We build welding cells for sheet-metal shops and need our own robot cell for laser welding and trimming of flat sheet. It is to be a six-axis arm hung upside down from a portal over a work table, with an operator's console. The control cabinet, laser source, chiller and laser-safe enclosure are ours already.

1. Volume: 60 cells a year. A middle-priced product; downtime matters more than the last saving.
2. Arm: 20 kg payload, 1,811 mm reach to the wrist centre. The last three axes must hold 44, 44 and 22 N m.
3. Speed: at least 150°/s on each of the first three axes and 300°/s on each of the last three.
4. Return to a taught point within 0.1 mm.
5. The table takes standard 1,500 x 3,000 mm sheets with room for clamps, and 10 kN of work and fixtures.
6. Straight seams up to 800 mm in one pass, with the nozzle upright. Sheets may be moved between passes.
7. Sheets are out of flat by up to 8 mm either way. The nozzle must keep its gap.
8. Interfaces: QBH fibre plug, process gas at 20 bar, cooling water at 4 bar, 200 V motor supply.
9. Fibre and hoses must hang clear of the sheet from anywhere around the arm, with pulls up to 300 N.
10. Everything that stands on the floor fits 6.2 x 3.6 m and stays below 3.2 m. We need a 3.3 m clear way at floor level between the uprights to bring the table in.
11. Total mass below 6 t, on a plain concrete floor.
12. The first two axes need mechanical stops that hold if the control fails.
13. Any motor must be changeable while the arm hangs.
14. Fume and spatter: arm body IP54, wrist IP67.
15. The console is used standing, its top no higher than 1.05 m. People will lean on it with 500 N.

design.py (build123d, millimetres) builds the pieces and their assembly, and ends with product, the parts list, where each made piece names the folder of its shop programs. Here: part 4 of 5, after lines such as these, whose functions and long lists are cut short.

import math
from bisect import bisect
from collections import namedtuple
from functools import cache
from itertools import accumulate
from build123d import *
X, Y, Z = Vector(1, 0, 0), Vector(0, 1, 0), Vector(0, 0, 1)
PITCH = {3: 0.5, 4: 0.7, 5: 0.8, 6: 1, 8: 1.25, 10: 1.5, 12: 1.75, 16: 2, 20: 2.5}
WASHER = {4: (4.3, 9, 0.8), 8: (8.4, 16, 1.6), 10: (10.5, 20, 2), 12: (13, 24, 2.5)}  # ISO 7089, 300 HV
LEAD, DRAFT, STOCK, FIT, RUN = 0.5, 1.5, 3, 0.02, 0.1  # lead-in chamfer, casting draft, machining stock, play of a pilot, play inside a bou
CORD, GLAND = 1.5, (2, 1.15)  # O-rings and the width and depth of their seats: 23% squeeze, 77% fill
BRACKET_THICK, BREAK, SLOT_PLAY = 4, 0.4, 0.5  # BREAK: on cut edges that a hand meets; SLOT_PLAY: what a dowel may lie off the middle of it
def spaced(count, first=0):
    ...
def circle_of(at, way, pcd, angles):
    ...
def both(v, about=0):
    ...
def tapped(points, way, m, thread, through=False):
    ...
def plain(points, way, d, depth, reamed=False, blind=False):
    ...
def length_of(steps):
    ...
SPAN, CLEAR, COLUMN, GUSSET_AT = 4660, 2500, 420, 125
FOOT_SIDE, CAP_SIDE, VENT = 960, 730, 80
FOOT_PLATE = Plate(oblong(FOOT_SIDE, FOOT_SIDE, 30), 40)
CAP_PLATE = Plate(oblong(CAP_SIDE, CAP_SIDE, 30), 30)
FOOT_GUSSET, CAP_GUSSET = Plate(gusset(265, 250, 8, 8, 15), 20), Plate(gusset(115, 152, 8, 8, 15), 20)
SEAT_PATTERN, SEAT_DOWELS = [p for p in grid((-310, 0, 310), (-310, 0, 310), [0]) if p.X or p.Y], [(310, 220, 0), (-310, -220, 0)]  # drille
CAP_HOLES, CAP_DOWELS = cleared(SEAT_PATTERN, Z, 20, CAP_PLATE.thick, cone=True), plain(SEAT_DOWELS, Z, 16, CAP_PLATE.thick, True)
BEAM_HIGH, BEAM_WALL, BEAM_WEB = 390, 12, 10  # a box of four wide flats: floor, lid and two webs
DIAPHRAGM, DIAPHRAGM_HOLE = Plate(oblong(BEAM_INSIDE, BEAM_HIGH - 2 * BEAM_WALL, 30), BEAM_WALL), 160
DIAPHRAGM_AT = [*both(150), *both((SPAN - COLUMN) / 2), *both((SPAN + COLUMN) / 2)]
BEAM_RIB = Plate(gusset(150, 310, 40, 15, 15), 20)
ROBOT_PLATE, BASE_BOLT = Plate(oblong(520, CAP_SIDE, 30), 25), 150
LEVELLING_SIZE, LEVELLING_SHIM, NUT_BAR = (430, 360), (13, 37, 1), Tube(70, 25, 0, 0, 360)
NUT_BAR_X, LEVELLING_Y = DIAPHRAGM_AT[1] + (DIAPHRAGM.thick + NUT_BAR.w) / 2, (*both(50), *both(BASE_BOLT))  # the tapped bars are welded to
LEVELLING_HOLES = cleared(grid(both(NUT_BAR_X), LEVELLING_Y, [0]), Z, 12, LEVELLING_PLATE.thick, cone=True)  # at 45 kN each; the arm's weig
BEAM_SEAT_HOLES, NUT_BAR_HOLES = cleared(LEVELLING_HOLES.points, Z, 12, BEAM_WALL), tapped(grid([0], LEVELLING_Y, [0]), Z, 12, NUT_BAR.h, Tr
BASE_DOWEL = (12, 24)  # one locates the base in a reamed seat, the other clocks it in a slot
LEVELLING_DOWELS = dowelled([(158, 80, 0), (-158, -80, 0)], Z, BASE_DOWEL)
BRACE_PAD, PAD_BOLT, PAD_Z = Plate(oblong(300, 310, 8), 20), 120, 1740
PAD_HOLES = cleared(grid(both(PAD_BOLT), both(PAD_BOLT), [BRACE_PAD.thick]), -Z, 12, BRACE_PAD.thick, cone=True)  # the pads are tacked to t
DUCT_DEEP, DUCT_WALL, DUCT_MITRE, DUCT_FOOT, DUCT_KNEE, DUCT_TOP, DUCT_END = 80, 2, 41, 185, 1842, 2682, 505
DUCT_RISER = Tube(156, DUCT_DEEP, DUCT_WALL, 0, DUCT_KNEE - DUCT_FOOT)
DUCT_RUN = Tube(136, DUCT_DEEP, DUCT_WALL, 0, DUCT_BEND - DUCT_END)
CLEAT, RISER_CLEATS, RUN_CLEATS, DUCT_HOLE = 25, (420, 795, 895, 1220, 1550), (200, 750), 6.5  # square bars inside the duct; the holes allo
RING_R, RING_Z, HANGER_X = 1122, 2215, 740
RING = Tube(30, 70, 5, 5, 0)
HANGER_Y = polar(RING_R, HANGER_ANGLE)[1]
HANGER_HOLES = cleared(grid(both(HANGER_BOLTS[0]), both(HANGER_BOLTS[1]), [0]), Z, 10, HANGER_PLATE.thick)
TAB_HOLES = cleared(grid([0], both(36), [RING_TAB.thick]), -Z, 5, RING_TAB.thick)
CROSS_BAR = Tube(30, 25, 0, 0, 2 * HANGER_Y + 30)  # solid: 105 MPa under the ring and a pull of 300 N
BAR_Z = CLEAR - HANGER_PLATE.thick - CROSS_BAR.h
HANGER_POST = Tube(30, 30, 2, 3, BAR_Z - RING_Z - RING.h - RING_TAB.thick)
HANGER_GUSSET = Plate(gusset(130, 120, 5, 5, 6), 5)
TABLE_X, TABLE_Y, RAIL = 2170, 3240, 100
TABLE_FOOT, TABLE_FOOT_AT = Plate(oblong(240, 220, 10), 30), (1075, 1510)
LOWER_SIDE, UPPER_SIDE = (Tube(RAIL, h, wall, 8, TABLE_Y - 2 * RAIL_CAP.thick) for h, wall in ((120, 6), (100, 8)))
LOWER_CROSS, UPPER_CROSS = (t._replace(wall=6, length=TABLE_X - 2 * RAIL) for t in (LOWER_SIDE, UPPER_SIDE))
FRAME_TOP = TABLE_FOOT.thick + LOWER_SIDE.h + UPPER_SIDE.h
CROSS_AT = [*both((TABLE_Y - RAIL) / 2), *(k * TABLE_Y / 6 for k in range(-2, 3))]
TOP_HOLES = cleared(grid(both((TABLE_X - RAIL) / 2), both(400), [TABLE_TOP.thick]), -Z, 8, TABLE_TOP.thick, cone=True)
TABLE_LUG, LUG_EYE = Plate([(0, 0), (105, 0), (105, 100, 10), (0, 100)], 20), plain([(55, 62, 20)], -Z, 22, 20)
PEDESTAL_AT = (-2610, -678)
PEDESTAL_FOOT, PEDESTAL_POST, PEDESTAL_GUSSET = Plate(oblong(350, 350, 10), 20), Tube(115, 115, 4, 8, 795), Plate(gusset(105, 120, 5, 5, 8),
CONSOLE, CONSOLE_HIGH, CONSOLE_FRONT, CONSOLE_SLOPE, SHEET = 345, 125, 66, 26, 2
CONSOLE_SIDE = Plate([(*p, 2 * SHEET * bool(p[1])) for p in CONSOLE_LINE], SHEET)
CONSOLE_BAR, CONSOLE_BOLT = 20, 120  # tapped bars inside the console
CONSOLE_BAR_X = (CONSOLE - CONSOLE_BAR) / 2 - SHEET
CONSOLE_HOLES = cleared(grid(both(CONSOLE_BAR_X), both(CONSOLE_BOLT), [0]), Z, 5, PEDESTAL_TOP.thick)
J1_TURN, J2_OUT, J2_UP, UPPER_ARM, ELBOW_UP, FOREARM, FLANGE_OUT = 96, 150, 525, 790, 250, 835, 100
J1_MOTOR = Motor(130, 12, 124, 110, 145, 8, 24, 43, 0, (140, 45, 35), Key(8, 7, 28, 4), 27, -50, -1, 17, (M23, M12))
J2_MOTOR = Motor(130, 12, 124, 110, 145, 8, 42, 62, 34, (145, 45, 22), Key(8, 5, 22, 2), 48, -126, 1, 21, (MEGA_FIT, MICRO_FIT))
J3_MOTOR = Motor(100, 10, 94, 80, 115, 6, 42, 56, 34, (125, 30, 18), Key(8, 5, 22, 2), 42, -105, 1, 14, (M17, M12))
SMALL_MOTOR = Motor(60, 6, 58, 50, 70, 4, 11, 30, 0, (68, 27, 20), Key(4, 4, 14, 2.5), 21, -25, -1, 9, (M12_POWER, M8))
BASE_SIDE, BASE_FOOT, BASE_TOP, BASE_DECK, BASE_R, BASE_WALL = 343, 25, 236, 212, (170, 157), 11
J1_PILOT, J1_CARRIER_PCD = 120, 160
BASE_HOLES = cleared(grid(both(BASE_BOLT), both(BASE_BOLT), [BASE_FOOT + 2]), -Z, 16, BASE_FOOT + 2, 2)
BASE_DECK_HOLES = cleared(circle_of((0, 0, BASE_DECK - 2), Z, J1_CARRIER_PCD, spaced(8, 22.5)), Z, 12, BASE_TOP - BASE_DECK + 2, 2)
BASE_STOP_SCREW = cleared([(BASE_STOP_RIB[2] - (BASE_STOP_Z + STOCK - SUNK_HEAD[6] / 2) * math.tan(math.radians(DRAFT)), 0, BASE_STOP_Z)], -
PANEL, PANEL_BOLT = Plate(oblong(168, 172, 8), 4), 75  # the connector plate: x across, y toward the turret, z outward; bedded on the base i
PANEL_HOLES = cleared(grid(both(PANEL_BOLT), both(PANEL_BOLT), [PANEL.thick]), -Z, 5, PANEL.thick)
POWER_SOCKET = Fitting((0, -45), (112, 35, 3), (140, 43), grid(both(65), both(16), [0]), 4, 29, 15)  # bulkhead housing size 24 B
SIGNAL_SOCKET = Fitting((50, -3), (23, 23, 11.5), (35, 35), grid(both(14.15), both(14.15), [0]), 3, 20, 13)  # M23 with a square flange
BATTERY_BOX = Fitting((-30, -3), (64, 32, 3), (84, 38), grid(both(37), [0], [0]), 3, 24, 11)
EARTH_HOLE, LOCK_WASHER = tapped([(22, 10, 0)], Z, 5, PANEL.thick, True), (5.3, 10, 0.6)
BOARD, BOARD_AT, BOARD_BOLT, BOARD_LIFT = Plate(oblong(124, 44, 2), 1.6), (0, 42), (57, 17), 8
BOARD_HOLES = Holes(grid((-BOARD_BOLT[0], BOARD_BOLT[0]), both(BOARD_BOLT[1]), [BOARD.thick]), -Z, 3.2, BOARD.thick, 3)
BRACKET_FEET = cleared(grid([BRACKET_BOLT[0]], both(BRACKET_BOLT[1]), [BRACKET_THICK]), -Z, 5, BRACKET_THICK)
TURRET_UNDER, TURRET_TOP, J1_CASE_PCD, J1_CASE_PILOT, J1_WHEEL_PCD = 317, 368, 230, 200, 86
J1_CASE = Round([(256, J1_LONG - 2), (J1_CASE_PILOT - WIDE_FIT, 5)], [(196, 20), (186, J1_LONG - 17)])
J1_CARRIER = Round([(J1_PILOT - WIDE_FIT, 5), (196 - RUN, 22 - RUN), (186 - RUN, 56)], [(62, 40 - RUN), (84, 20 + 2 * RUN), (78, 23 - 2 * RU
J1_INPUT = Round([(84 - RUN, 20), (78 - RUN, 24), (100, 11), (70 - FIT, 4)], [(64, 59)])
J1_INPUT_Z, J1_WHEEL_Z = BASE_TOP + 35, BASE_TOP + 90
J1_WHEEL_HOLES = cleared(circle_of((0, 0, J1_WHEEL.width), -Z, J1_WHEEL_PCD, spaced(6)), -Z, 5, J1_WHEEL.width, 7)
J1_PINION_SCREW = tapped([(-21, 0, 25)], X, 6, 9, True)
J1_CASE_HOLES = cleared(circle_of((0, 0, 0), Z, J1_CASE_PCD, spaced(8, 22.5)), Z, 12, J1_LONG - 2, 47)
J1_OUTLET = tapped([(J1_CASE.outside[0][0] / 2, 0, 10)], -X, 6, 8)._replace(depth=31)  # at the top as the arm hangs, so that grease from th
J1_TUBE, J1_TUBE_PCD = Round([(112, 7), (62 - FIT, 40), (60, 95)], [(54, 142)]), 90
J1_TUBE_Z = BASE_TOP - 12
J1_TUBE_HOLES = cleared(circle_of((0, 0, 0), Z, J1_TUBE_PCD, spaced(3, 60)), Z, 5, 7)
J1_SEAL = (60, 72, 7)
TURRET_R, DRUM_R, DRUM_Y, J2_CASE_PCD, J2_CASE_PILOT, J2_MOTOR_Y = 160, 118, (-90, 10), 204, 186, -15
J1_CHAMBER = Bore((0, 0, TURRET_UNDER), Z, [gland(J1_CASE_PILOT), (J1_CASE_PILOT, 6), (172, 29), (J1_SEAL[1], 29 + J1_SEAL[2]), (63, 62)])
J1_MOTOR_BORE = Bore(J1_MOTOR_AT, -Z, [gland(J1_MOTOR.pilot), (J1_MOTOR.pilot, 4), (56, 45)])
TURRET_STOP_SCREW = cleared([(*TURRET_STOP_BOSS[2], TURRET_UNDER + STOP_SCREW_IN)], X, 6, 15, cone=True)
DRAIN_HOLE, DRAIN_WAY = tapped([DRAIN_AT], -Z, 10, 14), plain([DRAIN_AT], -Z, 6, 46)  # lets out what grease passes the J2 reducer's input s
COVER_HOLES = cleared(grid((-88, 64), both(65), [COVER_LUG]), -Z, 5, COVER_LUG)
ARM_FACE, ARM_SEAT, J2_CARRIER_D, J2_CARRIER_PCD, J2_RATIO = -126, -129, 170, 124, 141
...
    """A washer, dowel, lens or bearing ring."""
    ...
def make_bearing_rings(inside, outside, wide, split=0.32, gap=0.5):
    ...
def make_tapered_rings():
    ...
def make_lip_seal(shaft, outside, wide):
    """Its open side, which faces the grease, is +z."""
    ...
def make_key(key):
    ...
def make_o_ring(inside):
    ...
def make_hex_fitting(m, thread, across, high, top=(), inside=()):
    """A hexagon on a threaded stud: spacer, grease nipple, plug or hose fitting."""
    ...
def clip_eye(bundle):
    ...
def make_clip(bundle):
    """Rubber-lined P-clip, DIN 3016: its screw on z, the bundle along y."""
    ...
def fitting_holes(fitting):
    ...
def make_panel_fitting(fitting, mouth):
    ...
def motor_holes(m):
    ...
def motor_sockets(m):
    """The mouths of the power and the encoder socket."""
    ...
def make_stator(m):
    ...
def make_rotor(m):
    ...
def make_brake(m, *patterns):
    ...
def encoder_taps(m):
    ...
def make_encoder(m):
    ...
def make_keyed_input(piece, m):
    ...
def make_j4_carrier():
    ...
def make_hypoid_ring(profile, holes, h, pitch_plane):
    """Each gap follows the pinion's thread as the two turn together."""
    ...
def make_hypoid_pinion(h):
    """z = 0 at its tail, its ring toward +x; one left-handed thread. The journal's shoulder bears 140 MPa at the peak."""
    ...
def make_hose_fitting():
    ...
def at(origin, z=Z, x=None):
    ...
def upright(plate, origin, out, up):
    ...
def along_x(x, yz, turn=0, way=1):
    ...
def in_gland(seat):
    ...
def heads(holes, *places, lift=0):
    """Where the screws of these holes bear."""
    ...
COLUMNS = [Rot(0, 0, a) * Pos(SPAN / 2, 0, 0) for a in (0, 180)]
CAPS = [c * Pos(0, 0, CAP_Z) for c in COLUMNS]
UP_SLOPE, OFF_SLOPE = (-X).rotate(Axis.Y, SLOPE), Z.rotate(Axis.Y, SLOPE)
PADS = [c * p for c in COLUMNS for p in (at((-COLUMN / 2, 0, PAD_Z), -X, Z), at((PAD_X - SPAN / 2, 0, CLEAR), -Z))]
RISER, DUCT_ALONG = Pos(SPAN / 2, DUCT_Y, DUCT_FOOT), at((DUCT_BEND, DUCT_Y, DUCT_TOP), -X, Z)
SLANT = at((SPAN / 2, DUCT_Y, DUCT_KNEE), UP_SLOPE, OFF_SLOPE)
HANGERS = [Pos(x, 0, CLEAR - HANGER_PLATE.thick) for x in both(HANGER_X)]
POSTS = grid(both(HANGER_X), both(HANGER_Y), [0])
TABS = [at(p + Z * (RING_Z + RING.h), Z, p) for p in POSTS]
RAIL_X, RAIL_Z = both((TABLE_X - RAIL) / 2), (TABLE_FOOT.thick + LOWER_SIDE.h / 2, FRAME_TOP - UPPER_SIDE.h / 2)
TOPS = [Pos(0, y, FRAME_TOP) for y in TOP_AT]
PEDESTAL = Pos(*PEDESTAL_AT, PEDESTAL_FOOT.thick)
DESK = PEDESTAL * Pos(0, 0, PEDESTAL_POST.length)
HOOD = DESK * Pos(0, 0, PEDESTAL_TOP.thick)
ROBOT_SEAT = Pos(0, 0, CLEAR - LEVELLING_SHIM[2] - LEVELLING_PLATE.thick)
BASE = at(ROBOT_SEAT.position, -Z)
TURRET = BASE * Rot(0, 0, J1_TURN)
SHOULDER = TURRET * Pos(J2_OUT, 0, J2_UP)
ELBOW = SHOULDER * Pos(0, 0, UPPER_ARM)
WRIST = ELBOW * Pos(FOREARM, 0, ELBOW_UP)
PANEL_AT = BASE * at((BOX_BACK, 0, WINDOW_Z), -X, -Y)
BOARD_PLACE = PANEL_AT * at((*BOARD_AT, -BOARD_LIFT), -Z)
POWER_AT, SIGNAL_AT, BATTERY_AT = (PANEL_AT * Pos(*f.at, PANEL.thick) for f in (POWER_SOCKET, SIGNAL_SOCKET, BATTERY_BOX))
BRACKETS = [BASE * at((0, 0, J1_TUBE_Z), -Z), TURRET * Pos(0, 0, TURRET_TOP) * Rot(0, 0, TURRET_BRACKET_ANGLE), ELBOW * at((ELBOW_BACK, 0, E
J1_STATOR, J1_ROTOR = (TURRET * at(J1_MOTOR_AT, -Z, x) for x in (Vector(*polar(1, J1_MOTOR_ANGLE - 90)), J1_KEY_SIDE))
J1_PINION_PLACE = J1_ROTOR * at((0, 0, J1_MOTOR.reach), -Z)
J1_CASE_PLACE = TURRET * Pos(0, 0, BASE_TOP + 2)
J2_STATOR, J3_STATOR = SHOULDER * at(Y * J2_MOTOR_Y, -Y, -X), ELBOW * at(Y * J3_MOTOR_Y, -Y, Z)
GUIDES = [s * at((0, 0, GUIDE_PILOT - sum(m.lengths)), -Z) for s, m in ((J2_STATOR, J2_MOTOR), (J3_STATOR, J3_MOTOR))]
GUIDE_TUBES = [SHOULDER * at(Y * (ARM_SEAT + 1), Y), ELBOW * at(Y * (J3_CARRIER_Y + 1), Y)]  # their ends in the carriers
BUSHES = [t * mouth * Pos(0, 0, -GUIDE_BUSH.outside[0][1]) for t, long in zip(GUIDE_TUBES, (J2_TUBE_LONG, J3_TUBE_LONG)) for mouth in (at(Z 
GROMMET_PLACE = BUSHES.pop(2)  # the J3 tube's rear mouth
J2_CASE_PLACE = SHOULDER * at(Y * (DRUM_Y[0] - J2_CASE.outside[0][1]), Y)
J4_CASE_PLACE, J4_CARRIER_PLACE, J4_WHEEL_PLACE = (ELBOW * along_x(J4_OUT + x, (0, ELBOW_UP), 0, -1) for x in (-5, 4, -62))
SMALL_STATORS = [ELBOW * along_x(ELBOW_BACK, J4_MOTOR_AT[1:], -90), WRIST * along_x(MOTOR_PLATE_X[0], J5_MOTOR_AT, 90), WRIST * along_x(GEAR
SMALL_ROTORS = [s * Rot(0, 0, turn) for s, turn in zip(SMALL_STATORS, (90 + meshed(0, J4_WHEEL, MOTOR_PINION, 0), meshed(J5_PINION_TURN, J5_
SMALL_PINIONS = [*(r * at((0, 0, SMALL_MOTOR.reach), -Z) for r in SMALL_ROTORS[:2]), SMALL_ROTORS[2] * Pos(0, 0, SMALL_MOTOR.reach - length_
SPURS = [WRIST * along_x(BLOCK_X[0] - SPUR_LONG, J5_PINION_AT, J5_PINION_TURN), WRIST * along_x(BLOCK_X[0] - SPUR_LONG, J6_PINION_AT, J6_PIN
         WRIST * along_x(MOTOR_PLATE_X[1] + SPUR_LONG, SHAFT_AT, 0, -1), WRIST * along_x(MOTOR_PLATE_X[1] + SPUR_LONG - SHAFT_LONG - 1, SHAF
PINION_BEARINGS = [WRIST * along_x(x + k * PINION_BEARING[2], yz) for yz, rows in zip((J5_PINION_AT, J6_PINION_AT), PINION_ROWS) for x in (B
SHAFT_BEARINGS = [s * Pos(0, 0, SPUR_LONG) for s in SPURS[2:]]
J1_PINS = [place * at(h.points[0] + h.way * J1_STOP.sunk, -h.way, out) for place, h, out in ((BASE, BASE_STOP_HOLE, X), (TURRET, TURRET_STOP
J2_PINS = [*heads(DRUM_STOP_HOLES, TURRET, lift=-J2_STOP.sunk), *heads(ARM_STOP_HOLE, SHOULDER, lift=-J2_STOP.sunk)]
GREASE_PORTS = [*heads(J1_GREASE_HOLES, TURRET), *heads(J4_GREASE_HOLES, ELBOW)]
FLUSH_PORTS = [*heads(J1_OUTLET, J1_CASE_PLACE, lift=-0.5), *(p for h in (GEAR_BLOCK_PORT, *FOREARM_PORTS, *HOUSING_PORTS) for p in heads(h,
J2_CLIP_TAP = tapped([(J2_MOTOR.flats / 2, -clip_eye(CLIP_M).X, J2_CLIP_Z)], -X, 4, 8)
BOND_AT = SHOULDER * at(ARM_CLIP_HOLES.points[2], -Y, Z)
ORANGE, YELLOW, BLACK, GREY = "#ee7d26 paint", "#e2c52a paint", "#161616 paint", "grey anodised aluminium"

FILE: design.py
STEEL, SHEET_STEEL, STAINLESS, IRON, CAST_ALU, ALU = "mild steel S235", "steel DC01", "stainless steel 304", "ductile iron", "aluminium A356", "aluminium 6061-T6"
# Cap screws are class 12.9; those of the arm, its set screws and its end screws are set with thread locker
GEAR_STEEL, SHAFT_STEEL, TOUGH_STEEL, BRASS = "case-hardening steel 16MnCr5", "alloy steel 42CrMo4", "structural steel S355", "brass C360"
PIECES, BODIES, COPIES, PLACES = {}, {"frame": []}, {}, {}


def listed(name, entry, shape, places, body):
    places = places if isinstance(places, list) else [places]
    PIECES[name], COPIES[name] = entry, [f"{name}-{k + 1}" for k in range(len(places))]
    for copy, on in zip(COPIES[name], [body] * len(places) if isinstance(body, str) else body):
        BODIES.setdefault(on, []).append(copy)
    PLACES.update(zip(COPIES[name], places))
    return [place * shape for place in places]


def made(name, shape, places, body="frame", material=STEEL, finish=ORANGE, **more):
    return listed(name, {"folder": name.lower().replace(" ", "_"), "material": material, "finish": finish, **more}, shape, places, body)


def bought(name, what, shape, places, body="frame", finish="steel", **more):
    return listed(name, {"bought": what, "finish": finish, **more}, shape, places, body)


def screws(name, m, long, places, body="frame", standard="ISO4762", finish="blackened steel"):
    return bought(name, f"{standard} M{m}x{long}", make_screw(standard, m, long), places, body, finish)


def keys(name, key, d, z, shafts, body):
    return bought(name, f"parallel key DIN 6885 A {key.width}x{key.height}x{key.length}", make_key(key), [s * Location(key_place(d, key, z)) for s in shafts], body, material="steel C45")


def seals(name, size, places, body):
    return bought(name, "radial shaft seal {}x{}x{} NBR".format(*size), make_lip_seal(*size), places, body, "black rubber", material="rubber NBR")


def o_rings(name, inside, places, body):
    return bought(name, f"ORING {inside:g}x{CORD}", make_o_ring(inside), places, body, "black rubber", material="rubber FKM")


def dowels(name, size, seats, body):
    return bought(name, "ISO2338 {}x{}".format(*size), make_ring(0, *size), [s * Pos(0, 0, -size[1] / 2) for s in seats], body)


def washer_screws(name, m, long, places, body, finish):
    thick = WASHER[m][2]
    return bought(name, f"socket cap screw M{m} by {long} with a captive hardened washer, {WASHER[m][1]} across", make_washer_screw(m, long), [p * Pos(0, 0, thick) for p in places], body, finish,
                  threads=[thread(True, m, PITCH[m], 2 * m + 12 - long, -long)])


def shims(name, size, places, body, step=0.01):
    return bought(name, "steel shim ring {}x{}x{}, from a set in steps of {}".format(*size, step), make_ring(*size), places, body)


def lens(name, focal, place, body):
    return bought(name, f"fused silica lens {LENS[0]} mm, f {focal}, coated for 1064 nm", make_ring(0, *LENS), place, body, "clear", material="glass")


def hose_fittings(name, ports):
    return bought(name, "push-in hose fitting M5, 6 mm, 20 bar", make_hose_fitting(), [p * Pos(0, 0, FITTING_SEAL[2]) for p in ports], "head", "nickel", threads=[thread(True, 5, 0.8, 0, -5)])


def clips(name, bundle, places, body):
    return bought(name, f"rubber-lined cable clip DIN 3016, {bundle} mm", make_clip(bundle), places, body, "zinc steel", grams=bundle // 2)


def taps(*patterns):
    return [{"male": False, "d": h.m, "pitch": PITCH[h.m], "from": p, "to": p + h.way * h.thread} for h in patterns for p in h.points]


def ring_of_taps(z, way, pcd, angles, m, deep):
    return tapped(circle_of((0, 0, z), way, pcd, angles), way, m, deep)


def thread(male, d, pitch, start, end):
    return {"male": male, "d": d, "pitch": pitch, "from": [0, 0, start], "to": [0, 0, end]}


J1_CARRIER_TAPS = [ring_of_taps(5, Z, J1_CARRIER_PCD, spaced(8, 22.5), 12, 24), ring_of_taps(0, Z, J1_TUBE_PCD, spaced(3, 60), 5, 11)]
J1_INPUT_TAPS = ring_of_taps(55, -Z, J1_WHEEL_PCD, spaced(6), 5, 8.5)
J2_CARRIER_TAPS = ring_of_taps(0, Z, J2_CARRIER_PCD, spaced(12), 12, 22)
J3_CASE_TAPS = ring_of_taps(5, Z, J3_CASE_PCD, spaced(12, 15), 8, 20)
J3_CARRIER_TAPS = ring_of_taps(length_of(J3_CARRIER.outside), -Z, J3_CARRIER_PCD, J3_CARRIER_ANGLES, 10, 22)
J4_INPUT_TAPS = tapped(circle_of((0, 0, 46), -Z, J4_WHEEL_PCD, spaced(4, 45)), -Z, 4, 7.5, True)
SPIGOT_THREAD = thread(True, *BARREL_THREAD[:2], 6, 12)
J1_REDUCER = "hollow cycloidal reducer 256 mm, 36.75:1, 980 N m, with seals and a crossed roller main bearing for 4000 N m of tilt"
J2_REDUCER = "coaxial cycloidal reducer 226 mm, 141:1, 1225 N m, hollow input, with main bearings, sealed and greased for life"
J3_REDUCER = "coaxial cycloidal reducer 192 mm, 141:1, 600 N m, hollow input, with main bearings, sealed and greased for life"
J4_REDUCER = "hollow cycloidal reducer 160 mm, 15:1, 100 N m, with main bearings and seals"
J5_HYPOID_SET, J6_HYPOID_SET = "hypoid gear pair 120 mm, 60:1, hardened and lapped", "hypoid gear pair 112 mm, 40:1, hardened and lapped"
J1_SERVO = "AC servo motor 130 mm, 200 V 2.5 kW 9.5 N m 16 A, 4500 rpm at most, IP54, with shaft seal, 24 V 12 N m brake and absolute encoder"
J2_SERVO = "hollow-shaft AC servo motor 130 mm, 200 V 3 kW 10.5 N m 17.5 A, 4500 rpm at most, IP54 but for its plugs, with 24 V 24 N m brake and absolute encoder"
J3_SERVO = "hollow-shaft AC servo motor 100 mm, 200 V 1.5 kW 4.8 N m 8.7 A, 5000 rpm at most, IP54, with 24 V 9 N m brake and absolute encoder"
SMALL_SERVO = "AC servo motor 60 mm, 200 V 400 W 1.27 N m 2.7 A, 6000 rpm at most, IP67, with shaft seal, 24 V 1.5 N m brake and absolute encoder"
SLIDE = "ball screw slide actuator, 20 mm stroke, with 24 V 50 W servo motor, brake, CAN driver and sensor input"
SLIP_RING = "capsule slip ring 22 mm, five gold ways for 24 V 4 A and CAN, with M8 socket and flying lead"
WRIST_STATORS, WRIST_ROTORS = ["elbow", "forearm", "forearm"], ["J4 rotor", "J5 rotor", "J6 rotor"]
CLIP_BODIES = ["frame", "turret", "turret", "upper arm", "upper arm", "elbow", "elbow", "forearm"]
SPUR_BODIES = ["J5 pinion", "J6 pinion", "drive shaft", "drive shaft"]


# ================================================================ words for the product's description
def point(place, p=(0, 0, 0)):
    return [round(v, 3) for v in (place * Pos(Vector(p))).position]


def heading(place, v=Z):
    return [round(c, 6) for c in (place * Pos(Vector(v))).position - place.position]


def each(name, part=0, of=1):
    """The copies of a piece, or one of several equal shares of them."""
    share = len(COPIES[name]) // of
    return COPIES[name][part * share:(part + 1) * share]


def joined(how, these, *those):
    return [[a, b, how] for a in ([these] if isinstance(these, str) else these) for b in those]


def paired(how, these, those):
    return [[a, b, how] for a, b in zip(these, those)]


def put(names, way=None, travel=60, place=Pos()):
    return {"put": [names] if isinstance(names, str) else names, **({"from": heading(place, way), "travel": travel} if way else {})}


def fit(names, travel=70, way=Z):
    """Steps that bring these copies in along their own axes."""
    ways = {}
    for copy in COPIES.get(names, [names]) if isinstance(names, str) else names:
        ways.setdefault(tuple(round(c, 4) + 0 for c in heading(PLACES[copy], way)), []).append(copy)
    return [put(copies, way, travel, PLACES[copies[0]]) for copies in ways.values()]


def in_turn(name, travel):
    """The same, one copy after the other."""
    return [step for copy in COPIES[name] for step in fit(copy, travel)]


def group(name, *steps):
    return {"group": name, "steps": list(steps)}


def motor(name, k=1):
    return [f"{name} motor {part}-{k}" for part in ("stator", "rotor", "brake", "encoder")]


def reducer(name):
    return [f"{name} reducer {part}-1" for part in ("case", "carrier", "input")]


def bearing(name, k):
    return [f"{name} bearing {ring}-{k}" for ring in ("inner", "outer")]


def keyed_wheel(k):
    return [*fit(f"Spur key-{k}", 4), *fit(f"Spur wheel-{k}", 40, -Z), *fit(f"End washer-{k}", 20, -Z), *fit(f"End screw-{k}", 25)]


def hinge(name, on, moves, place, axis=Z, **more):
    return {"name": name, "type": "hinge", "on": on, "moves": moves, "at": point(place), "axis": heading(place, axis), **more}


def geared(follows, drive, ratio, *between, **more):
    return {"follows": follows, "drive": drive, "ratio": ratio, "between": between, **more}


def drive(joint, by, rated, peak, speed, **more):
    return {"joint": joint, "by": by[:2], "rated": rated, "peak": peak, "speed": speed, "brake": True, **more}


def pose(seconds, *angles, **more):
    return {"move": dict(zip(AXES, angles)), "seconds": seconds, **more}


def end(on, by, place, p, out, row=X, **more):
    return {"on": on, "by": by, "at": point(place, p), "out": heading(place, out), "row": heading(place, row), **more}


def motor_ends(axis, stator, m):
    return {f"{axis} {kind}": end(stator, plug.name, PLACES[stator], mouth, Z * m.mouth, Y, keyed="coded and labelled by axis")
            for kind, plug, mouth in zip(("power", "encoder"), m.plugs, motor_sockets(m))}


def clipped(name, bundle):
    return {copy: {"by": copy, "at": point(PLACES[copy], clip_eye(bundle)), "along": heading(PLACES[copy], Y)} for copy in COPIES[name]}


def led(place, *points):
    return [point(place, p) for p in points]


def run(start, long, finish, points=(), cover=None):
    via = [start, long, *points, finish]
    return {"via": via, "cover": cover} if cover else via


def motor_leads(axis, size, amps):
    """Net, wire and amps, from pin 1 on."""
    phases = [(f"{axis} {net}", f"{size} PTFE flex {colour}", amps) for net, colour in (("U", "black"), ("V", "brown"), ("W", "grey"))]
    brake = [(f"{axis} {net}", f"AWG{16 if axis == 'J2' else 22} PTFE flex {colour}", 0.6) for net, colour in (("BRAKE+", "red"), ("BRAKE-", "blue"))]
    return [*phases, ("PE", f"{size} PTFE flex green-yellow", 0), *brake]


def data_leads(nets, gauge, amps):
    """Loose supply wires, then the two cores and the drain wire of a screened twisted pair."""
    supply = [(net, f"AWG{gauge} PTFE flex {colour}", amps) for net, colour in zip(nets[:-3], ("red", "black", "pink"))]
    return supply + [(net, colour, 0.02) for net, colour in zip(nets[-3:], ("green", "white", "grey"))]


def pins(plug, first, count):
    return [f"{plug}.{first + k}" for k in range(count)]


def wiring(circuits):
    """The wires and cables of a harness; circuits: leads, the pins where they start, and those where they end."""
    wires, cables = [], []
    for leads, starts, ends in circuits:
        rows = [[net, a, b, wire, amps] for (net, wire, amps), a, b in zip(leads, starts, ends)]
        loose, pair = (rows[:-3], rows[-3:]) if rows[-1][0] == "SCREEN" else (rows, [])
        wires += loose
        if pair:
            cables.append({"kind": "3xAWG26 screened robot cable", "d": 2.9, "from": pair[0][1].split(".")[0], "to": pair[0][2].split(".")[0],
                           "cores": [[net, a.split(".")[1], b.split(".")[1], colour, amps] for net, a, b, colour, amps in pair]})
    return {"wires": wires, "cables": cables}


def link_ends(out, other):
    return {name: end("Upper arm-1", plug, SHOULDER, (x, y, LINK_Z), out, row, mates=f"{other}.{name}", keyed="coded and labelled") for name, (plug, x, y, row, _) in LINKS.items()}


if __name__ == "__main__":
    roller_rings, pinion_rings = (make_bearing_rings(*sizes, 0.5, RUN) for sizes in (ROLLER_RING, PINION_BEARING))
    shaft_rings, cross_rings = make_bearing_rings(*SHAFT_BEARING, gap=RUN), make_tapered_rings()
    assembly = Compound(children=[
        *made("Foot plate", make_foot_plate(), COLUMNS),  # Foot plate
        *made("Column", make_column(), [c * Pos(0, 0, FOOT_PLATE.thick) for c in COLUMNS]),  # Column
        *made("Cap plate", make_cap_plate(), CAPS),  # Cap plate
        *made("Foot gusset", make_foot_gusset(), [c * Rot(0, 0, a) * upright(FOOT_GUSSET, (COLUMN / 2, y, FOOT_PLATE.thick), X, Z) for c in COLUMNS for a in spaced(4) for y in both(GUSSET_AT)]),  # Foot gusset
        *made("Cap gusset", make_cap_gusset(), [c * Rot(0, 0, a) * upright(CAP_GUSSET, (COLUMN / 2, y, 0), X, -Z) for c in CAPS for a in spaced(4) for y in both(GUSSET_AT)]),  # Cap gusset
        *made("Beam", make_beam(), Pos(0, 0, CLEAR)),  # Beam
        *made("Beam web", make_beam_web(), [Pos(0, y, CLEAR + BEAM_HIGH / 2) for y in both((COLUMN - BEAM_WEB) / 2)]),  # Beam web
        *made("Diaphragm", make_diaphragm(), [upright(DIAPHRAGM, (x, 0, CLEAR + BEAM_HIGH / 2), Y, Z) for x in DIAPHRAGM_AT]),  # Diaphragm
        *made("Beam lid", make_beam_lid(), Pos(0, 0, CLEAR + BEAM_HIGH - BEAM_WALL / 2)),  # Beam lid
        *made("Beam end", make_beam_end(), [c * at((CAP_SIDE / 2 - BEAM_WALL, 0, CLEAR + BEAM_HIGH / 2), X) for c in COLUMNS]),  # Beam end
        *made("Saddle plate", make_saddle_plate(), [c * Pos(0, 0, CAP_PLATE.thick) for c in CAPS]),  # Saddle plate
        *made("Robot plate", make_robot_plate(), Pos(0, 0, CLEAR - ROBOT_PLATE.thick)),  # Robot plate
        *made("Nut bar", make_nut_bar(), [Pos(x, 0, CLEAR + BEAM_WALL) for x in both(NUT_BAR_X)]),  # Nut bar
        *shims("Levelling shim", LEVELLING_SHIM, heads(BEAM_SEAT_HOLES, Pos(0, 0, CLEAR)), "frame", 0.05),  # Levelling shim
        *made("Levelling plate", make_levelling_plate(), ROBOT_SEAT, material=TOUGH_STEEL),  # Levelling plate
        *screws("Levelling screw", 12, 60, heads(LEVELLING_HOLES, ROBOT_SEAT), "frame", "ISO10642", ORANGE),  # Levelling screw
        *made("Beam rib", make_beam_rib(), [c * upright(BEAM_RIB, (x, s * COLUMN / 2, CLEAR), Y * s, Z) for c in (*COLUMNS, Pos()) for s in (-1, 1) for x in both(GUSSET_AT)]),  # Beam rib
        *bought("Seat screw", "countersunk socket screw ISO 10642, M20 by 50", make_screw("ISO10642", 20, 50), heads(CAP_HOLES, *CAPS), finish=ORANGE, threads=[thread(True, 20, PITCH[20], -11, -50)]),  # Seat screw
        *bought("Seat dowel", "ISO2338 16x50", make_ring(0, 16, 50), [c * Pos(x, y, 5) for c in CAPS for x, y, _ in SEAT_DOWELS]),  # Seat dowel
        *made("Brace", make_brace(), [c * at((-COLUMN / 2 - BRACE_PAD.thick, 0, PAD_Z), UP_SLOPE, OFF_SLOPE) for c in COLUMNS]),  # Brace
        *made("Brace pad", make_brace_pad(), PADS),  # Brace pad
        *screws("Brace screw", 12, 35, heads(PAD_HOLES, *PADS), "frame", "ISO10642", ORANGE),  # Brace screw
        *made("Duct riser", make_duct_riser(), RISER, material=SHEET_STEEL),  # Duct riser
        *made("Duct slant", make_duct_slant(), SLANT, material=SHEET_STEEL),  # Duct slant
        *made("Duct back", make_duct_back(), SLANT * at(Y * DUCT_DEEP, -Y), material=SHEET_STEEL),  # Duct back
        *made("Duct run", make_duct_run(), DUCT_ALONG, material=SHEET_STEEL),  # Duct run
        *made("Riser cleat", make_riser_cleat(), [RISER * Pos(0, DUCT_DEEP - CLEAT / 2, z) for z in RISER_CLEATS]),  # Riser cleat
        *made("Run cleat", make_run_cleat(), [DUCT_ALONG * Pos(0, DUCT_DEEP - CLEAT / 2, z) for z in RUN_CLEATS]),  # Run cleat
        *screws("Duct screw", 5, 10, [p for d, zs, place in ((DUCT_RISER, RISER_CLEATS, RISER), (DUCT_RUN, RUN_CLEATS, DUCT_ALONG)) for h in duct_holes(d, zs) for p in heads(h, place)], standard="ISO7380"),  # Duct screw
        *made("Hanger plate", make_hanger_plate(), HANGERS, "frame", STAINLESS, "stainless steel"),  # Hanger plate
        *made("Cross bar", make_cross_bar(), [h * at((0, -CROSS_BAR.length / 2, -CROSS_BAR.h / 2), Y) for h in HANGERS], "frame", STAINLESS, "stainless steel"),  # Cross bar
        *made("Hanger post", make_hanger_post(), [Pos(p + Z * (BAR_Z - HANGER_POST.length)) for p in POSTS], "frame", STAINLESS, "stainless steel"),  # Hanger post
        *made("Hanger gusset", make_hanger_gusset(), [upright(HANGER_GUSSET, (x, s * (HANGER_Y - HANGER_POST.h / 2), BAR_Z), Y * -s, -Z) for x in both(HANGER_X) for s in (-1, 1)], "frame", STAINLESS, "stainless steel"),  # Hanger gusset
        *made("Ring tab", make_ring_tab(), TABS, "frame", STAINLESS, "stainless steel"),  # Ring tab
        *made("Ring half", make_ring_half(), [Pos(0, 0, RING_Z + RING.h / 2) * Rot(0, 0, a) for a in (0, 180)], "frame", STAINLESS, "polished stainless steel"),  # Ring half
        *screws("Hanger screw", 10, 25, heads(HANGER_HOLES, *HANGERS), "frame", "ISO7380", "stainless steel"),  # Hanger screw
        *screws("Ring screw", 5, 10, heads(TAB_HOLES, *TABS), "frame", "ISO4762", "stainless steel"),  # Ring screw
        *made("Table foot", make_table_foot(), [Rot(0, 0, a) * Pos(TABLE_FOOT_AT[0], y) for a in (180, 0) for y in (0, *both(TABLE_FOOT_AT[1]))]),  # Table foot
        *made("Lower side rail", make_lower_side_rail(), [at((x, LOWER_SIDE.length / 2, RAIL_Z[0]), -Y) for x in RAIL_X]),  # Lower side rail
        *made("Upper side rail", make_upper_side_rail(), [at((x, UPPER_SIDE.length / 2, RAIL_Z[1]), -Y) for x in RAIL_X]),  # Upper side rail
        *made("Lower cross rail", make_lower_cross_rail(), [at((-LOWER_CROSS.length / 2, y, RAIL_Z[0]), X) for y in CROSS_AT[:2]]),  # Lower cross rail
        *made("Upper cross rail", make_upper_cross_rail(), [at((-UPPER_CROSS.length / 2, y, RAIL_Z[1]), X) for y in CROSS_AT]),  # Upper cross rail
        *made("Rail cap", make_rail_cap(), [at((x, s * LOWER_SIDE.length / 2, (TABLE_FOOT.thick + FRAME_TOP) / 2), Y * s) for x in RAIL_X for s in (-1, 1)]),  # Rail cap
        *made("Table lug", make_table_lug(), [upright(TABLE_LUG, (s * TABLE_X / 2, y, TABLE_FOOT.thick), X * s, Z) for s in (-1, 1) for y in both(TABLE_FOOT_AT[1])]),  # Table lug
        *made("Table top", make_table_top(), TOPS, finish="#aeb1b5 paint"),  # Table top
        *screws("Table screw", 8, 30, heads(TOP_HOLES, *TOPS), "frame", "ISO10642", "zinc steel"),  # Table screw
        *made("Pedestal foot", make_pedestal_foot(), Pos(*PEDESTAL_AT)),  # Pedestal foot
        *made("Pedestal post", make_pedestal_post(), PEDESTAL),  # Pedestal post
        *made("Pedestal top", make_pedestal_top(), DESK),  # Pedestal top
        *made("Pedestal gusset", make_pedestal_gusset(), [p * Rot(0, 0, a) * upright(PEDESTAL_GUSSET, X * (PEDESTAL_POST.w / 2), X, up) for p, up in ((PEDESTAL, Z), (DESK, -Z)) for a in spaced(4)]),  # Pedestal gusset
        *made("Console hood", make_console_hood(), HOOD * Rot(0, 0, 90), "frame", SHEET_STEEL, "#e6e6e6 paint"),  # Console hood

        *made("Console side", make_console_side(), [HOOD * upright(CONSOLE_SIDE, X * x, Y, Z) for x in both((CONSOLE - SHEET) / 2)], "frame", SHEET_STEEL, "#e6e6e6 paint"),  # Console side
        *made("Console bar", make_console_bar(), [HOOD * Pos(x, 0, CONSOLE_BAR / 2) for x in both(CONSOLE_BAR_X)], finish="#e6e6e6 paint"),  # Console bar
        *screws("Console screw", 5, 12, heads(CONSOLE_HOLES, DESK), "frame", "ISO7380", "zinc steel"),  # Console screw

        *made("Base", make_base(), BASE, "frame", IRON, BLACK),  # Base
        *dowels("Base dowel", BASE_DOWEL, heads(LEVELLING_DOWELS, ROBOT_SEAT), "frame"),  # Base dowel
        *bought("Base washer", "small washer ISO 7092 M16, hardened to 300 HV", make_ring(17, 27.6, 2.5), heads(BASE_HOLES, BASE)),  # Base washer
        *screws("Base screw", 16, 50, heads(BASE_HOLES, BASE, lift=2.5)),  # Base screw
        *made("Connector plate", make_connector_plate(), PANEL_AT, "frame", STEEL, BLACK),  # Connector plate
        *screws("Connector plate screw", 5, 12, heads(PANEL_HOLES, PANEL_AT)),  # Connector plate screw
        *bought("Power socket", "modular heavy-duty panel socket 24 B, 250 V, 12 crimp contacts of 40 A and 36 of 10 A", make_panel_fitting(POWER_SOCKET, 12), POWER_AT, finish="dark grey paint", grams=380),  # Power socket
        *bought("Signal socket", "screened panel socket, 17 crimp contacts, 50 V 3 A", make_panel_fitting(SIGNAL_SOCKET, 12), SIGNAL_AT, finish="dark grey paint", grams=60),  # Signal socket
        *bought("Battery box", "panel battery box, sealed to IP54, with outside drawer and four AA alkaline cells, 6 V", make_panel_fitting(BATTERY_BOX, 1), BATTERY_AT, finish="black plastic", grams=140),  # Battery box
        *screws("Power socket screw", 4, 8, heads(fitting_holes(POWER_SOCKET), POWER_AT)),  # Power socket screw
        *screws("Socket screw", 3, 8, heads(fitting_holes(SIGNAL_SOCKET), SIGNAL_AT) + heads(fitting_holes(BATTERY_BOX), BATTERY_AT)),  # Socket screw
        *screws("Earth stud", 5, 12, PANEL_AT * Pos(EARTH_HOLE.points[0] + Z * PANEL.thick), finish="zinc steel"),  # Earth stud
        *bought("Earth lock washer", "serrated lock washer DIN 6798 A 5.3", make_ring(*LOCK_WASHER), heads(EARTH_HOLE, PANEL_AT), finish="zinc steel"),  # Earth lock washer
        *bought("Earth nut", "ISO4032 M5", make_nut(5, 8, 4.7), heads(EARTH_HOLE, PANEL_AT, lift=LOCK_WASHER[2]), finish="zinc steel"),  # Earth nut
        *made("Encoder board", make_encoder_board(), BOARD_PLACE, "frame", "FR4", "green plastic"),  # Encoder board
        *bought("Board spacer", "hexagon spacer M3x8, male-female", make_hex_fitting(3, 4, 5.5, BOARD_LIFT, inside=[plain([Z * BOARD_LIFT], -Z, 3, 6)]), heads(BOARD_HOLES, BOARD_PLACE, lift=-BOARD.thick - BOARD_LIFT), finish="brass", threads=[thread(True, 3, 0.5, 0, -4), thread(False, 3, 0.5, BOARD_LIFT, 2)]),  # Board spacer
        *screws("Board screw", 3, 6, heads(BOARD_HOLES, BOARD_PLACE)),  # Board screw
        *made("Cable bracket", make_cable_bracket(), BRACKETS, ["frame", "turret", "elbow"], STEEL, "zinc steel"),  # Cable bracket
        *screws("Bracket screw", 5, 10, heads(BRACKET_FEET, *BRACKETS), ["frame"] * 2 + ["turret"] * 2 + ["elbow"] * 2),  # Bracket screw

        *bought("J1 reducer case", J1_REDUCER, turned(J1_CASE, J1_CASE_HOLES, J1_OUTLET, J1_CASE_MARK), J1_CASE_PLACE, "turret", BLACK, grams=10500, threads=taps(J1_OUTLET)),  # J1 reducer case
        *bought("J1 reducer carrier", J1_REDUCER, turned(J1_CARRIER, *J1_CARRIER_TAPS), BASE * Pos(0, 0, BASE_TOP - 5), grams=10000, threads=taps(*J1_CARRIER_TAPS)),  # J1 reducer carrier
        *bought("J1 reducer input", J1_REDUCER, turned(J1_INPUT, J1_INPUT_TAPS), TURRET * Pos(0, 0, J1_INPUT_Z), "J1 input", grams=900, threads=taps(J1_INPUT_TAPS)),  # J1 reducer input
        *screws("J1 case screw", 12, 50, heads(J1_CASE_HOLES, J1_CASE_PLACE), "turret"),  # J1 case screw
        *screws("J1 carrier screw", 12, 45, heads(BASE_DECK_HOLES, BASE)),  # J1 carrier screw
        *made("J1 centre wheel", make_j1_centre_wheel(), TURRET * Pos(0, 0, J1_WHEEL_Z), "J1 input", GEAR_STEEL, "steel"),  # J1 centre wheel
        *screws("J1 wheel screw", 5, 16, heads(J1_WHEEL_HOLES, TURRET * Pos(0, 0, J1_WHEEL_Z)), "J1 input"),  # J1 wheel screw
        *made("J1 cable tube", make_j1_cable_tube(), BASE * Pos(0, 0, J1_TUBE_Z), "frame", "steel C45", "blackened steel"),  # J1 cable tube
        *screws("J1 tube screw", 5, 16, heads(J1_TUBE_HOLES, BASE * Pos(0, 0, J1_TUBE_Z))),  # J1 tube screw
        *seals("J1 seal", J1_SEAL, TURRET * at(Z * (TURRET_UNDER + J1_CHAMBER.steps[3][1]), -Z), "turret"),  # J1 seal
        *bought("J1 motor stator", J1_SERVO, make_stator(J1_MOTOR), J1_STATOR, "turret", BLACK, grams=7000),  # J1 motor stator
        *bought("J1 motor rotor", J1_SERVO, make_rotor(J1_MOTOR), J1_ROTOR, "J1 rotor", grams=3000),  # J1 motor rotor
        *bought("J1 motor brake", J1_SERVO, make_brake(J1_MOTOR), J1_STATOR, "turret", BLACK, grams=2100),  # J1 motor brake
        *bought("J1 motor encoder", J1_SERVO, make_encoder(J1_MOTOR), J1_STATOR, "turret", "red plastic", grams=400),  # J1 motor encoder
        *screws("J1 motor screw", 8, 25, heads(motor_holes(J1_MOTOR), J1_STATOR), "turret"),  # J1 motor screw
        *made("J1 pinion", make_j1_pinion(), J1_PINION_PLACE, "J1 rotor", GEAR_STEEL, "steel"),  # J1 pinion
        *keys("J1 key", J1_MOTOR.key, J1_MOTOR.shaft, J1_MOTOR.key_at, [J1_ROTOR], "J1 rotor"),  # J1 key
        *screws("J1 set screw", 6, 8, heads(J1_PINION_SCREW, J1_PINION_PLACE, lift=-1), "J1 rotor", "ISO4026"),  # J1 set screw
        *made("J1 stop pin", make_j1_stop_pin(), J1_PINS, ["frame", "turret"], TOUGH_STEEL, "blackened steel"),  # J1 stop pin
        *screws("J1 stop screw", 6, 25, heads(BASE_STOP_SCREW, BASE) + heads(TURRET_STOP_SCREW, TURRET), ["frame", "turret"], "ISO10642"),  # J1 stop screw
        *o_rings("J1 case O-ring", J1_CASE_PILOT, TURRET * in_gland(J1_CHAMBER), "turret"),  # J1 case O-ring
        *o_rings("J1 motor O-ring", J1_MOTOR.pilot, TURRET * in_gland(J1_MOTOR_BORE), "turret"),  # J1 motor O-ring

        *made("Turret", make_turret(), TURRET, "turret", IRON, YELLOW),  # Turret
        *bought("J2 reducer case", J2_REDUCER, turned(J2_CASE, J2_CASE_HOLES, J2_CASE_MARK), J2_CASE_PLACE, "turret", YELLOW, grams=6000),  # J2 reducer case
        *bought("J2 reducer carrier", J2_REDUCER, turned(J2_CARRIER, J2_CARRIER_TAPS), SHOULDER * at(Y * ARM_SEAT, Y), "upper arm", grams=9500, threads=taps(J2_CARRIER_TAPS)),  # J2 reducer carrier
        *bought("J2 reducer input", J2_REDUCER, make_keyed_input(J2_INPUT, J2_MOTOR), SHOULDER * at(Y * (ARM_SEAT + J2_CARRIER.inside[0][1] + RUN), Y, -X), "J2 rotor", grams=800),  # J2 reducer input
        *screws("J2 case screw", 10, 35, heads(J2_CASE_HOLES, J2_CASE_PLACE), "turret"),  # J2 case screw
        *washer_screws("J2 carrier screw", 12, 70, heads(ARM_HUB_HOLES, SHOULDER), "upper arm", YELLOW),  # J2 carrier screw
        *bought("J2 motor stator", J2_SERVO, make_stator(J2_MOTOR), J2_STATOR, "turret", BLACK, grams=7500),  # J2 motor stator
        *bought("J2 motor rotor", J2_SERVO, make_rotor(J2_MOTOR), J2_STATOR, "J2 rotor", grams=3200),  # J2 motor rotor
        *bought("J2 motor brake", J2_SERVO, make_brake(J2_MOTOR, J2_CLIP_TAP), J2_STATOR, "turret", BLACK, grams=2100, threads=taps(J2_CLIP_TAP)),  # J2 motor brake
        *bought("J2 motor encoder", J2_SERVO, make_encoder(J2_MOTOR), J2_STATOR, "turret", "red paint", grams=400, threads=taps(encoder_taps(J2_MOTOR))),  # J2 motor encoder
        *screws("J2 motor screw", 8, 25, heads(motor_holes(J2_MOTOR), J2_STATOR), "turret"),  # J2 motor screw
        *keys("Input key", J2_MOTOR.key, J2_MOTOR.shaft, 0, [J2_STATOR * Pos(0, 0, J2_MOTOR.key_at), J3_STATOR * Pos(0, 0, J3_MOTOR.key_at)], ["J2 rotor", "J3 rotor"]),  # Input key
        *made("Tube flange", make_tube_flange(), GUIDES, ["turret", "elbow"], STAINLESS, "stainless steel"),  # Tube flange
        *screws("Tube flange screw", 4, 8, heads(GUIDE_HOLES, *GUIDES), ["turret"] * 3 + ["elbow"] * 3, "ISO7380"),  # Tube flange screw
        *made("J2 cable tube", make_j2_cable_tube(), GUIDE_TUBES[0], "turret", STAINLESS, "stainless steel"),  # J2 cable tube
        *made("Motor cover", make_motor_cover(), SHOULDER * at(Y * DRUM_Y[1], Y), "turret", "PC-ABS V0", "#e2c52a plastic"),  # Motor cover
        *screws("Motor cover screw", 5, 12, heads(COVER_HOLES, SHOULDER * at(Y * DRUM_Y[1], Y)), "turret"),  # Motor cover screw
        *made("J2 stop pin", make_j2_stop_pin(), J2_PINS, ["turret", "turret", "upper arm"], TOUGH_STEEL, YELLOW),  # J2 stop pin
        *bought("Relief plug", "grease relief plug M10", make_hex_fitting(10, 11, 27, 10, [(15, 10), (15, 28, 3)]), heads(DRAIN_HOLE, TURRET), "turret", "black plastic", threads=[thread(True, 10, 1.5, 0, -11)]),  # Relief plug
        *bought("Grease nipple", "grease nipple DIN 71412 M6", make_hex_fitting(6, 6, 8, 4, [(2, 7), (3.2, 9), (2, 11)]), GREASE_PORTS[::2], ["turret", "elbow"], "zinc steel", threads=[thread(True, 6, 1, 0, -6)]),  # Grease nipple
        *bought("Vent plug", "hexagon screw plug M6 with bonded seal", make_hex_fitting(6, 7, 10, 4), GREASE_PORTS[1::2], ["turret", "elbow"], "zinc steel", threads=[thread(True, 6, 1, 0, -7)]),  # Vent plug
        *bought("Grease plug", "flush hexagon socket plug M6 with thread sealant", make_screw("ISO4026", 6, 6), FLUSH_PORTS, ["turret", *["forearm"] * 3, "wrist", "wrist"], "blackened steel", threads=[thread(True, 6, 1, 0, -6)]),  # Grease plug

        *made("Upper arm", make_upper_arm(), SHOULDER, "upper arm", CAST_ALU, YELLOW),  # Upper arm
        *bought("Drain plug", "flush hexagon socket plug M8 with thread sealant", make_screw("ISO4026", 8, 8), heads(ARM_DRAINS, SHOULDER, lift=-3), "upper arm", "blackened steel", threads=[thread(True, 8, PITCH[8], 0, -8)]),  # Drain plug
        *made("Arm gasket", make_arm_gasket(), SHOULDER * at(ARM_PAD_FACE.at, -Y), "upper arm", "rubber NBR", "black rubber"),  # Arm gasket
        *made("Arm cover", make_arm_cover(), SHOULDER * at(ARM_PAD_FACE.at, -Y) * Pos(0, 0, GASKET_FITTED), "upper arm", SHEET_STEEL, YELLOW),  # Arm cover
        *screws("Arm cover screw", 5, 12, heads(ARM_PAD_HOLES, SHOULDER, lift=ARM_COVER.thick + GASKET_FITTED), "upper arm"),  # Arm cover screw
        *bought("Arm earth lock washer", "serrated lock washer DIN 6798 A 4.3", make_ring(*BOND_WASHER), BOND_AT, "upper arm", "zinc steel"),  # Arm earth lock washer
        *screws("Arm earth screw", 4, 8, BOND_AT * Pos(0, 0, BOND_WASHER[2]), "upper arm", finish="zinc steel"),  # Arm earth screw
        *bought("J3 reducer case", J3_REDUCER, turned(J3_CASE, J3_CASE_TAPS, J3_CASE_MARK), ELBOW * at(Y * (J3_FACE - 5), Y), "upper arm", YELLOW, grams=3800, threads=taps(J3_CASE_TAPS)),  # J3 reducer case
        *bought("J3 reducer carrier", J3_REDUCER, turned(J3_CARRIER, J3_CARRIER_TAPS), ELBOW * at(Y * J3_CARRIER_Y, Y), "elbow", grams=6500, threads=taps(J3_CARRIER_TAPS)),  # J3 reducer carrier
        *bought("J3 reducer input", J3_REDUCER, make_keyed_input(J3_INPUT, J3_MOTOR), ELBOW * at(Y * (J3_CARRIER_Y + J3_CARRIER.inside[0][1] + RUN), Y, Z), "J3 rotor", grams=650),  # J3 reducer input
        *washer_screws("J3 case screw", 8, 35, heads(ARM_DISC_HOLES, SHOULDER), "upper arm", YELLOW),  # J3 case screw
        *washer_screws("J3 carrier screw", 10, 35, heads(ELBOW_CARRIER_HOLES, ELBOW), "elbow", "blackened steel"),  # J3 carrier screw
        *bought("J3 motor stator", J3_SERVO, make_stator(J3_MOTOR), J3_STATOR, "elbow", BLACK, grams=3800),  # J3 motor stator
        *bought("J3 motor rotor", J3_SERVO, make_rotor(J3_MOTOR), J3_STATOR, "J3 rotor", grams=1700),  # J3 motor rotor
        *bought("J3 motor brake", J3_SERVO, make_brake(J3_MOTOR), J3_STATOR, "elbow", BLACK, grams=1000),  # J3 motor brake
        *bought("J3 motor encoder", J3_SERVO, make_encoder(J3_MOTOR), J3_STATOR, "elbow", BLACK, grams=250, threads=taps(encoder_taps(J3_MOTOR))),  # J3 motor encoder
        *screws("J3 motor screw", 6, 20, heads(motor_holes(J3_MOTOR), J3_STATOR), "elbow"),  # J3 motor screw
        *made("J3 cable tube", make_j3_cable_tube(), GUIDE_TUBES[1], "elbow", STAINLESS, "stainless steel"),  # J3 cable tube
        *bought("Tube bush", "polyamide end bush for 25 mm conduit", turned(GUIDE_BUSH), BUSHES, ["turret"] * 2 + ["elbow"], "black plastic", material="PA6"),  # Tube bush
        *bought("Tube grommet", "slit rubber cable grommet for a 25 mm bore, 12 to 13 mm cable", turned(GUIDE_GROMMET), GROMMET_PLACE, "elbow", "black rubber", material="rubber NBR"),  # Tube grommet
        *bought("Tube bearing", "acetal plain bush 28x32x7", make_ring(*GUIDE_BEARING), GUIDE_TUBES, ["upper arm", "elbow"], "black plastic", material="acetal (POM)"),  # Tube bearing

        *made("Elbow", make_elbow(), ELBOW, "elbow", CAST_ALU, YELLOW),  # Elbow
        *made("Equipment bracket", make_equipment_bracket(), ELBOW, "elbow", STEEL, YELLOW),  # Equipment bracket
        *screws("Equipment screw", 5, 12, heads(ELBOW_BOX_HOLES, ELBOW, lift=BRACKET_THICK), "elbow"),  # Equipment screw
        *screws("Blanking screw", 6, 8, heads(ARM_SPOT_HOLES, SHOULDER, lift=RUN) + heads(ELBOW_LUG_HOLES, ELBOW, lift=RUN), ["upper arm"] * 2 + ["elbow"] * 3),  # Blanking screw
        *bought("J4 reducer case", J4_REDUCER, turned(J4_CASE, J4_CASE_HOLES, J4_CASE_MARK), J4_CASE_PLACE, "elbow", YELLOW, grams=2000),  # J4 reducer case
        *bought("J4 reducer carrier", J4_REDUCER, make_j4_carrier(), J4_CARRIER_PLACE, "forearm", "blackened steel", grams=2400),  # J4 reducer carrier
        *bought("J4 reducer input", J4_REDUCER, turned(J4_INPUT, J4_INPUT_TAPS), J4_CARRIER_PLACE * Pos(0, 0, J4_CARRIER.inside[0][1] + RUN), "J4 input", grams=450, threads=taps(J4_INPUT_TAPS)),  # J4 reducer input
        *screws("J4 case screw", 6, 20, heads(J4_CASE_HOLES, J4_CASE_PLACE), "elbow", finish=YELLOW),  # J4 case screw
        *screws("J4 carrier screw", 6, 60, heads(J4_CARRIER_HOLES, J4_CARRIER_PLACE), "forearm"),  # J4 carrier screw
        *made("J4 centre wheel", make_j4_centre_wheel(), J4_WHEEL_PLACE, "J4 input", GEAR_STEEL, "steel"),  # J4 centre wheel
        *screws("J4 wheel screw", 4, 12, heads(J4_WHEEL_HOLES, J4_WHEEL_PLACE), "J4 input"),  # J4 wheel screw
        *made("J4 cable tube", make_j4_cable_tube(), J4_CARRIER_PLACE * Pos(0, 0, -J4_TUBE.outside[0][1]), "forearm", "steel C45", "blackened steel"),  # J4 cable tube
        *seals("J4 seal", J4_SEAL, ELBOW * along_x(ELBOW_FRONT - J4_CHAMBER.steps[3][1], (0, ELBOW_UP)), "elbow"),  # J4 seal
        *o_rings("J4 case O-ring", J4_CASE_PILOT, ELBOW * in_gland(J4_CHAMBER), "elbow"),  # J4 case O-ring
        *o_rings("J4 motor O-ring", SMALL_MOTOR.pilot, ELBOW * in_gland(J4_MOTOR_BORE), "elbow"),  # J4 motor O-ring
        *bought("Wrist motor stator", SMALL_SERVO, make_stator(SMALL_MOTOR), SMALL_STATORS, WRIST_STATORS, BLACK, grams=850),  # Wrist motor stator
        *bought("Wrist motor rotor", SMALL_SERVO, make_rotor(SMALL_MOTOR), SMALL_ROTORS, WRIST_ROTORS, grams=350),  # Wrist motor rotor
        *bought("Wrist motor brake", SMALL_SERVO, make_brake(SMALL_MOTOR), SMALL_STATORS, WRIST_STATORS, BLACK, grams=400),  # Wrist motor brake
        *bought("Wrist motor encoder", SMALL_SERVO, make_encoder(SMALL_MOTOR), SMALL_STATORS, WRIST_STATORS, "red plastic", grams=60),  # Wrist motor encoder
        *screws("Wrist motor screw", 4, 12, heads(motor_holes(SMALL_MOTOR), *SMALL_STATORS), ["elbow"] * 4 + ["forearm"] * 8),  # Wrist motor screw
        *made("Motor pinion", make_motor_pinion(), SMALL_PINIONS, WRIST_ROTORS, GEAR_STEEL, "steel"),  # Motor pinion
        *keys("Motor key", SMALL_MOTOR.key, SMALL_MOTOR.shaft, SMALL_MOTOR.key_at, SMALL_ROTORS, WRIST_ROTORS),  # Motor key
        *screws("Pinion set screw", 3, 4, heads(MOTOR_PINION_SCREW, *SMALL_PINIONS, lift=-0.5), WRIST_ROTORS, "ISO4026"),  # Pinion set screw

        *made("Forearm", make_forearm(), WRIST, "forearm", CAST_ALU, YELLOW),  # Forearm
        *dowels("Forearm dowel", FOREARM_DOWEL, heads(FOREARM_DOWELS, WRIST), "forearm"),  # Forearm dowel
        *made("Forearm gasket", make_forearm_gasket(), WRIST * Pos(0, 0, SEAM), "forearm", "rubber NBR", "black rubber"),  # Forearm gasket
        *made("Bulkhead seal", make_bulkhead_seal(), WRIST * at(X * (BULKHEAD_X - BULKHEAD_CORD / 2), X), "forearm", "rubber NBR", "black rubber"),  # Bulkhead seal
        *made("Forearm cover", make_forearm_cover(), WRIST, "forearm", CAST_ALU, YELLOW),  # Forearm cover
        *screws("Forearm cover screw", 4, 16, heads(FOREARM_COVER_HOLES, WRIST), "forearm", finish=YELLOW),  # Forearm cover screw
        *made("Motor plate", make_motor_plate(), WRIST, "forearm", ALU, "aluminium"),  # Motor plate
        *made("Gear block", make_gear_block(), WRIST, "forearm", ALU, "aluminium"),  # Gear block
        *made("Gear bush", make_gear_bush(), SHAFT_BEARINGS[1], "forearm", ALU, "aluminium"),  # Gear bush
        *o_rings("Wrist motor O-ring", SMALL_MOTOR.pilot, [WRIST * in_gland(b[0]) for b in (MOTOR_PLATE_BORES, GEAR_BLOCK_BORES)], "forearm"),  # Wrist motor O-ring
        *dowels("Floor dowel", FLOOR_DOWEL, heads(FLOOR_DOWELS, WRIST), "forearm"),  # Floor dowel
        *screws("Floor screw", 4, 20, heads(MOTOR_PLATE_HOLES, WRIST), "forearm"),  # Floor screw
        *screws("Gear block screw", 5, 60, heads(GEAR_BLOCK_HOLES, WRIST), "forearm"),  # Gear block screw
        *made("Pinion block", make_pinion_block(), WRIST, "forearm", STEEL, "steel"),  # Pinion block
        *screws("Block screw", 6, 45, heads(BLOCK_HOLES, WRIST), "forearm"),  # Block screw
        *dowels("Block dowel", BLOCK_DOWEL, heads(LEDGE_DOWELS, WRIST), "forearm"),  # Block dowel
        *made("Drive shaft", make_drive_shaft(), SPURS[3] * Pos(0, 0, 0.5), "drive shaft", SHAFT_STEEL, "steel"),  # Drive shaft
        *made("J5 wheel", make_j5_wheel(), SPURS[0], SPUR_BODIES[0], GEAR_STEEL, "steel"),  # J5 wheel
        *made("J6 wheel", make_j6_wheel(), SPURS[1], SPUR_BODIES[1], GEAR_STEEL, "steel"),  # J6 wheel

        *keys("Pinion key", PINION_KEY, PINION_BEARING[0], SPUR_LONG / 2, SPURS[:2], SPUR_BODIES[:2]),  # Pinion key
        *bought("Pinion nut", "all-metal thin lock nut M12x1", make_nut(*PINION_NUT), [s * at((0, 0, 0), -Z) for s in SPURS[:2]], SPUR_BODIES[:2], threads=[thread(False, 12, 1, 0, PINION_NUT[2])]),  # Pinion nut
        *made("Spur wheel", make_spur_wheel(), SPURS[2:], "drive shaft", GEAR_STEEL, "steel"),  # Spur wheel
        *keys("Spur key", SPUR_KEY, SHAFT_BEARING[0], SHAFT_KEY_AT + 0.5, SPURS[2:], "drive shaft"),  # Spur key
        *bought("End washer", "hardened shaft end washer 4.3x16x3", make_ring(*END_WASHER), [s * Pos(0, 0, -END_WASHER[2]) for s in SPURS[2:]], "drive shaft"),  # End washer
        *screws("End screw", 4, 10, [s * at(Z * -END_WASHER[2], -Z) for s in SPURS[2:]], "drive shaft", "ISO7380"),  # End screw
        *bought("Pinion bearing inner", "angular contact ball bearing 7201 B, ground for matching", pinion_rings[0], PINION_BEARINGS, [b for b, rows in zip(SPUR_BODIES, PINION_ROWS) for _ in range(2 * rows)], grams=13),  # Pinion bearing inner
        *bought("Pinion bearing outer", "angular contact ball bearing 7201 B, ground for matching", pinion_rings[1], PINION_BEARINGS, "forearm", grams=23),  # Pinion bearing outer
        *made("J5 spacer", make_j5_spacer(), PINION_BEARINGS[1] * Pos(0, 0, PINION_BEARING[2]), "J5 pinion", "steel C45", "steel"),  # J5 spacer
        *made("Pinion spacer", make_pinion_spacer(), PINION_BEARINGS[4] * Pos(0, 0, PINION_BEARING[2]), "J6 pinion", "steel C45", "steel"),  # Pinion spacer
        *shims("Pinion shim", PINION_SHIM, [b * Pos(0, 0, PINION_BEARING[2]) for b in PINION_BEARINGS[3::2]], SPUR_BODIES[:2]),  # Pinion shim
        *bought("Shaft bearing inner", "sealed ball bearing 6900-2RS", shaft_rings[0], SHAFT_BEARINGS, "drive shaft"),  # Shaft bearing inner
        *bought("Shaft bearing outer", "sealed ball bearing 6900-2RS", shaft_rings[1], SHAFT_BEARINGS, "forearm"),  # Shaft bearing outer
        *bought("J5 hypoid pinion", J5_HYPOID_SET, make_hypoid_pinion(J5_HYPOID), SPURS[0] * Pos(0, 0, -PINION_TAIL), "J5 pinion", grams=135, threads=[thread(True, 12, 1, 0, PINION_TAIL + 2)]),  # J5 hypoid pinion
        *bought("J6 hypoid pinion", J6_HYPOID_SET, make_hypoid_pinion(J6_HYPOID), SPURS[1] * Pos(0, 0, -PINION_TAIL), "J6 pinion", grams=140, threads=[thread(True, 12, 1, 0, PINION_TAIL + 2)]),  # J6 hypoid pinion
        *bought("J5 ring gear", J5_HYPOID_SET, make_hypoid_ring(J5_RING, J5_RING_HOLES, J5_HYPOID, Pos(0, 0, J5_TIPS - LEDGE - ADDENDUM)), WRIST * Pos(0, 0, LEDGE), "wrist", grams=470),  # J5 ring gear
        *bought("J6 ring gear", J6_HYPOID_SET, make_hypoid_ring(J6_RING, J6_RING_HOLES, J6_HYPOID, at(Z * ADDENDUM, -Z)), WRIST * Pos(0, 0, J6_RING_Z), "cross shaft", grams=540),  # J6 ring gear
        *shims("J5 ring shim", RING_SHIM, WRIST * Pos(0, 0, LEDGE), "wrist"),  # J5 ring shim
        *shims("J5 hub shim", HUB_SHIM, WRIST * Pos(0, 0, HUB_Z + HUB_FACE), "wrist"),  # J5 hub shim
        *made("J6 ring spacer", make_j6_ring_spacer(), WRIST * Pos(0, 0, J6_RING_Z - length_of(J6_RING_SPACER.outside)), "cross shaft", "steel C45", "steel"),  # J6 ring spacer
        *screws("J5 ring screw", 5, 14, heads(J5_RING_HOLES, WRIST * Pos(0, 0, LEDGE)), "wrist"),  # J5 ring screw
        *screws("J6 ring screw", 5, 14, heads(J6_RING_HOLES, WRIST * Pos(0, 0, J6_RING_Z)), "cross shaft"),  # J6 ring screw
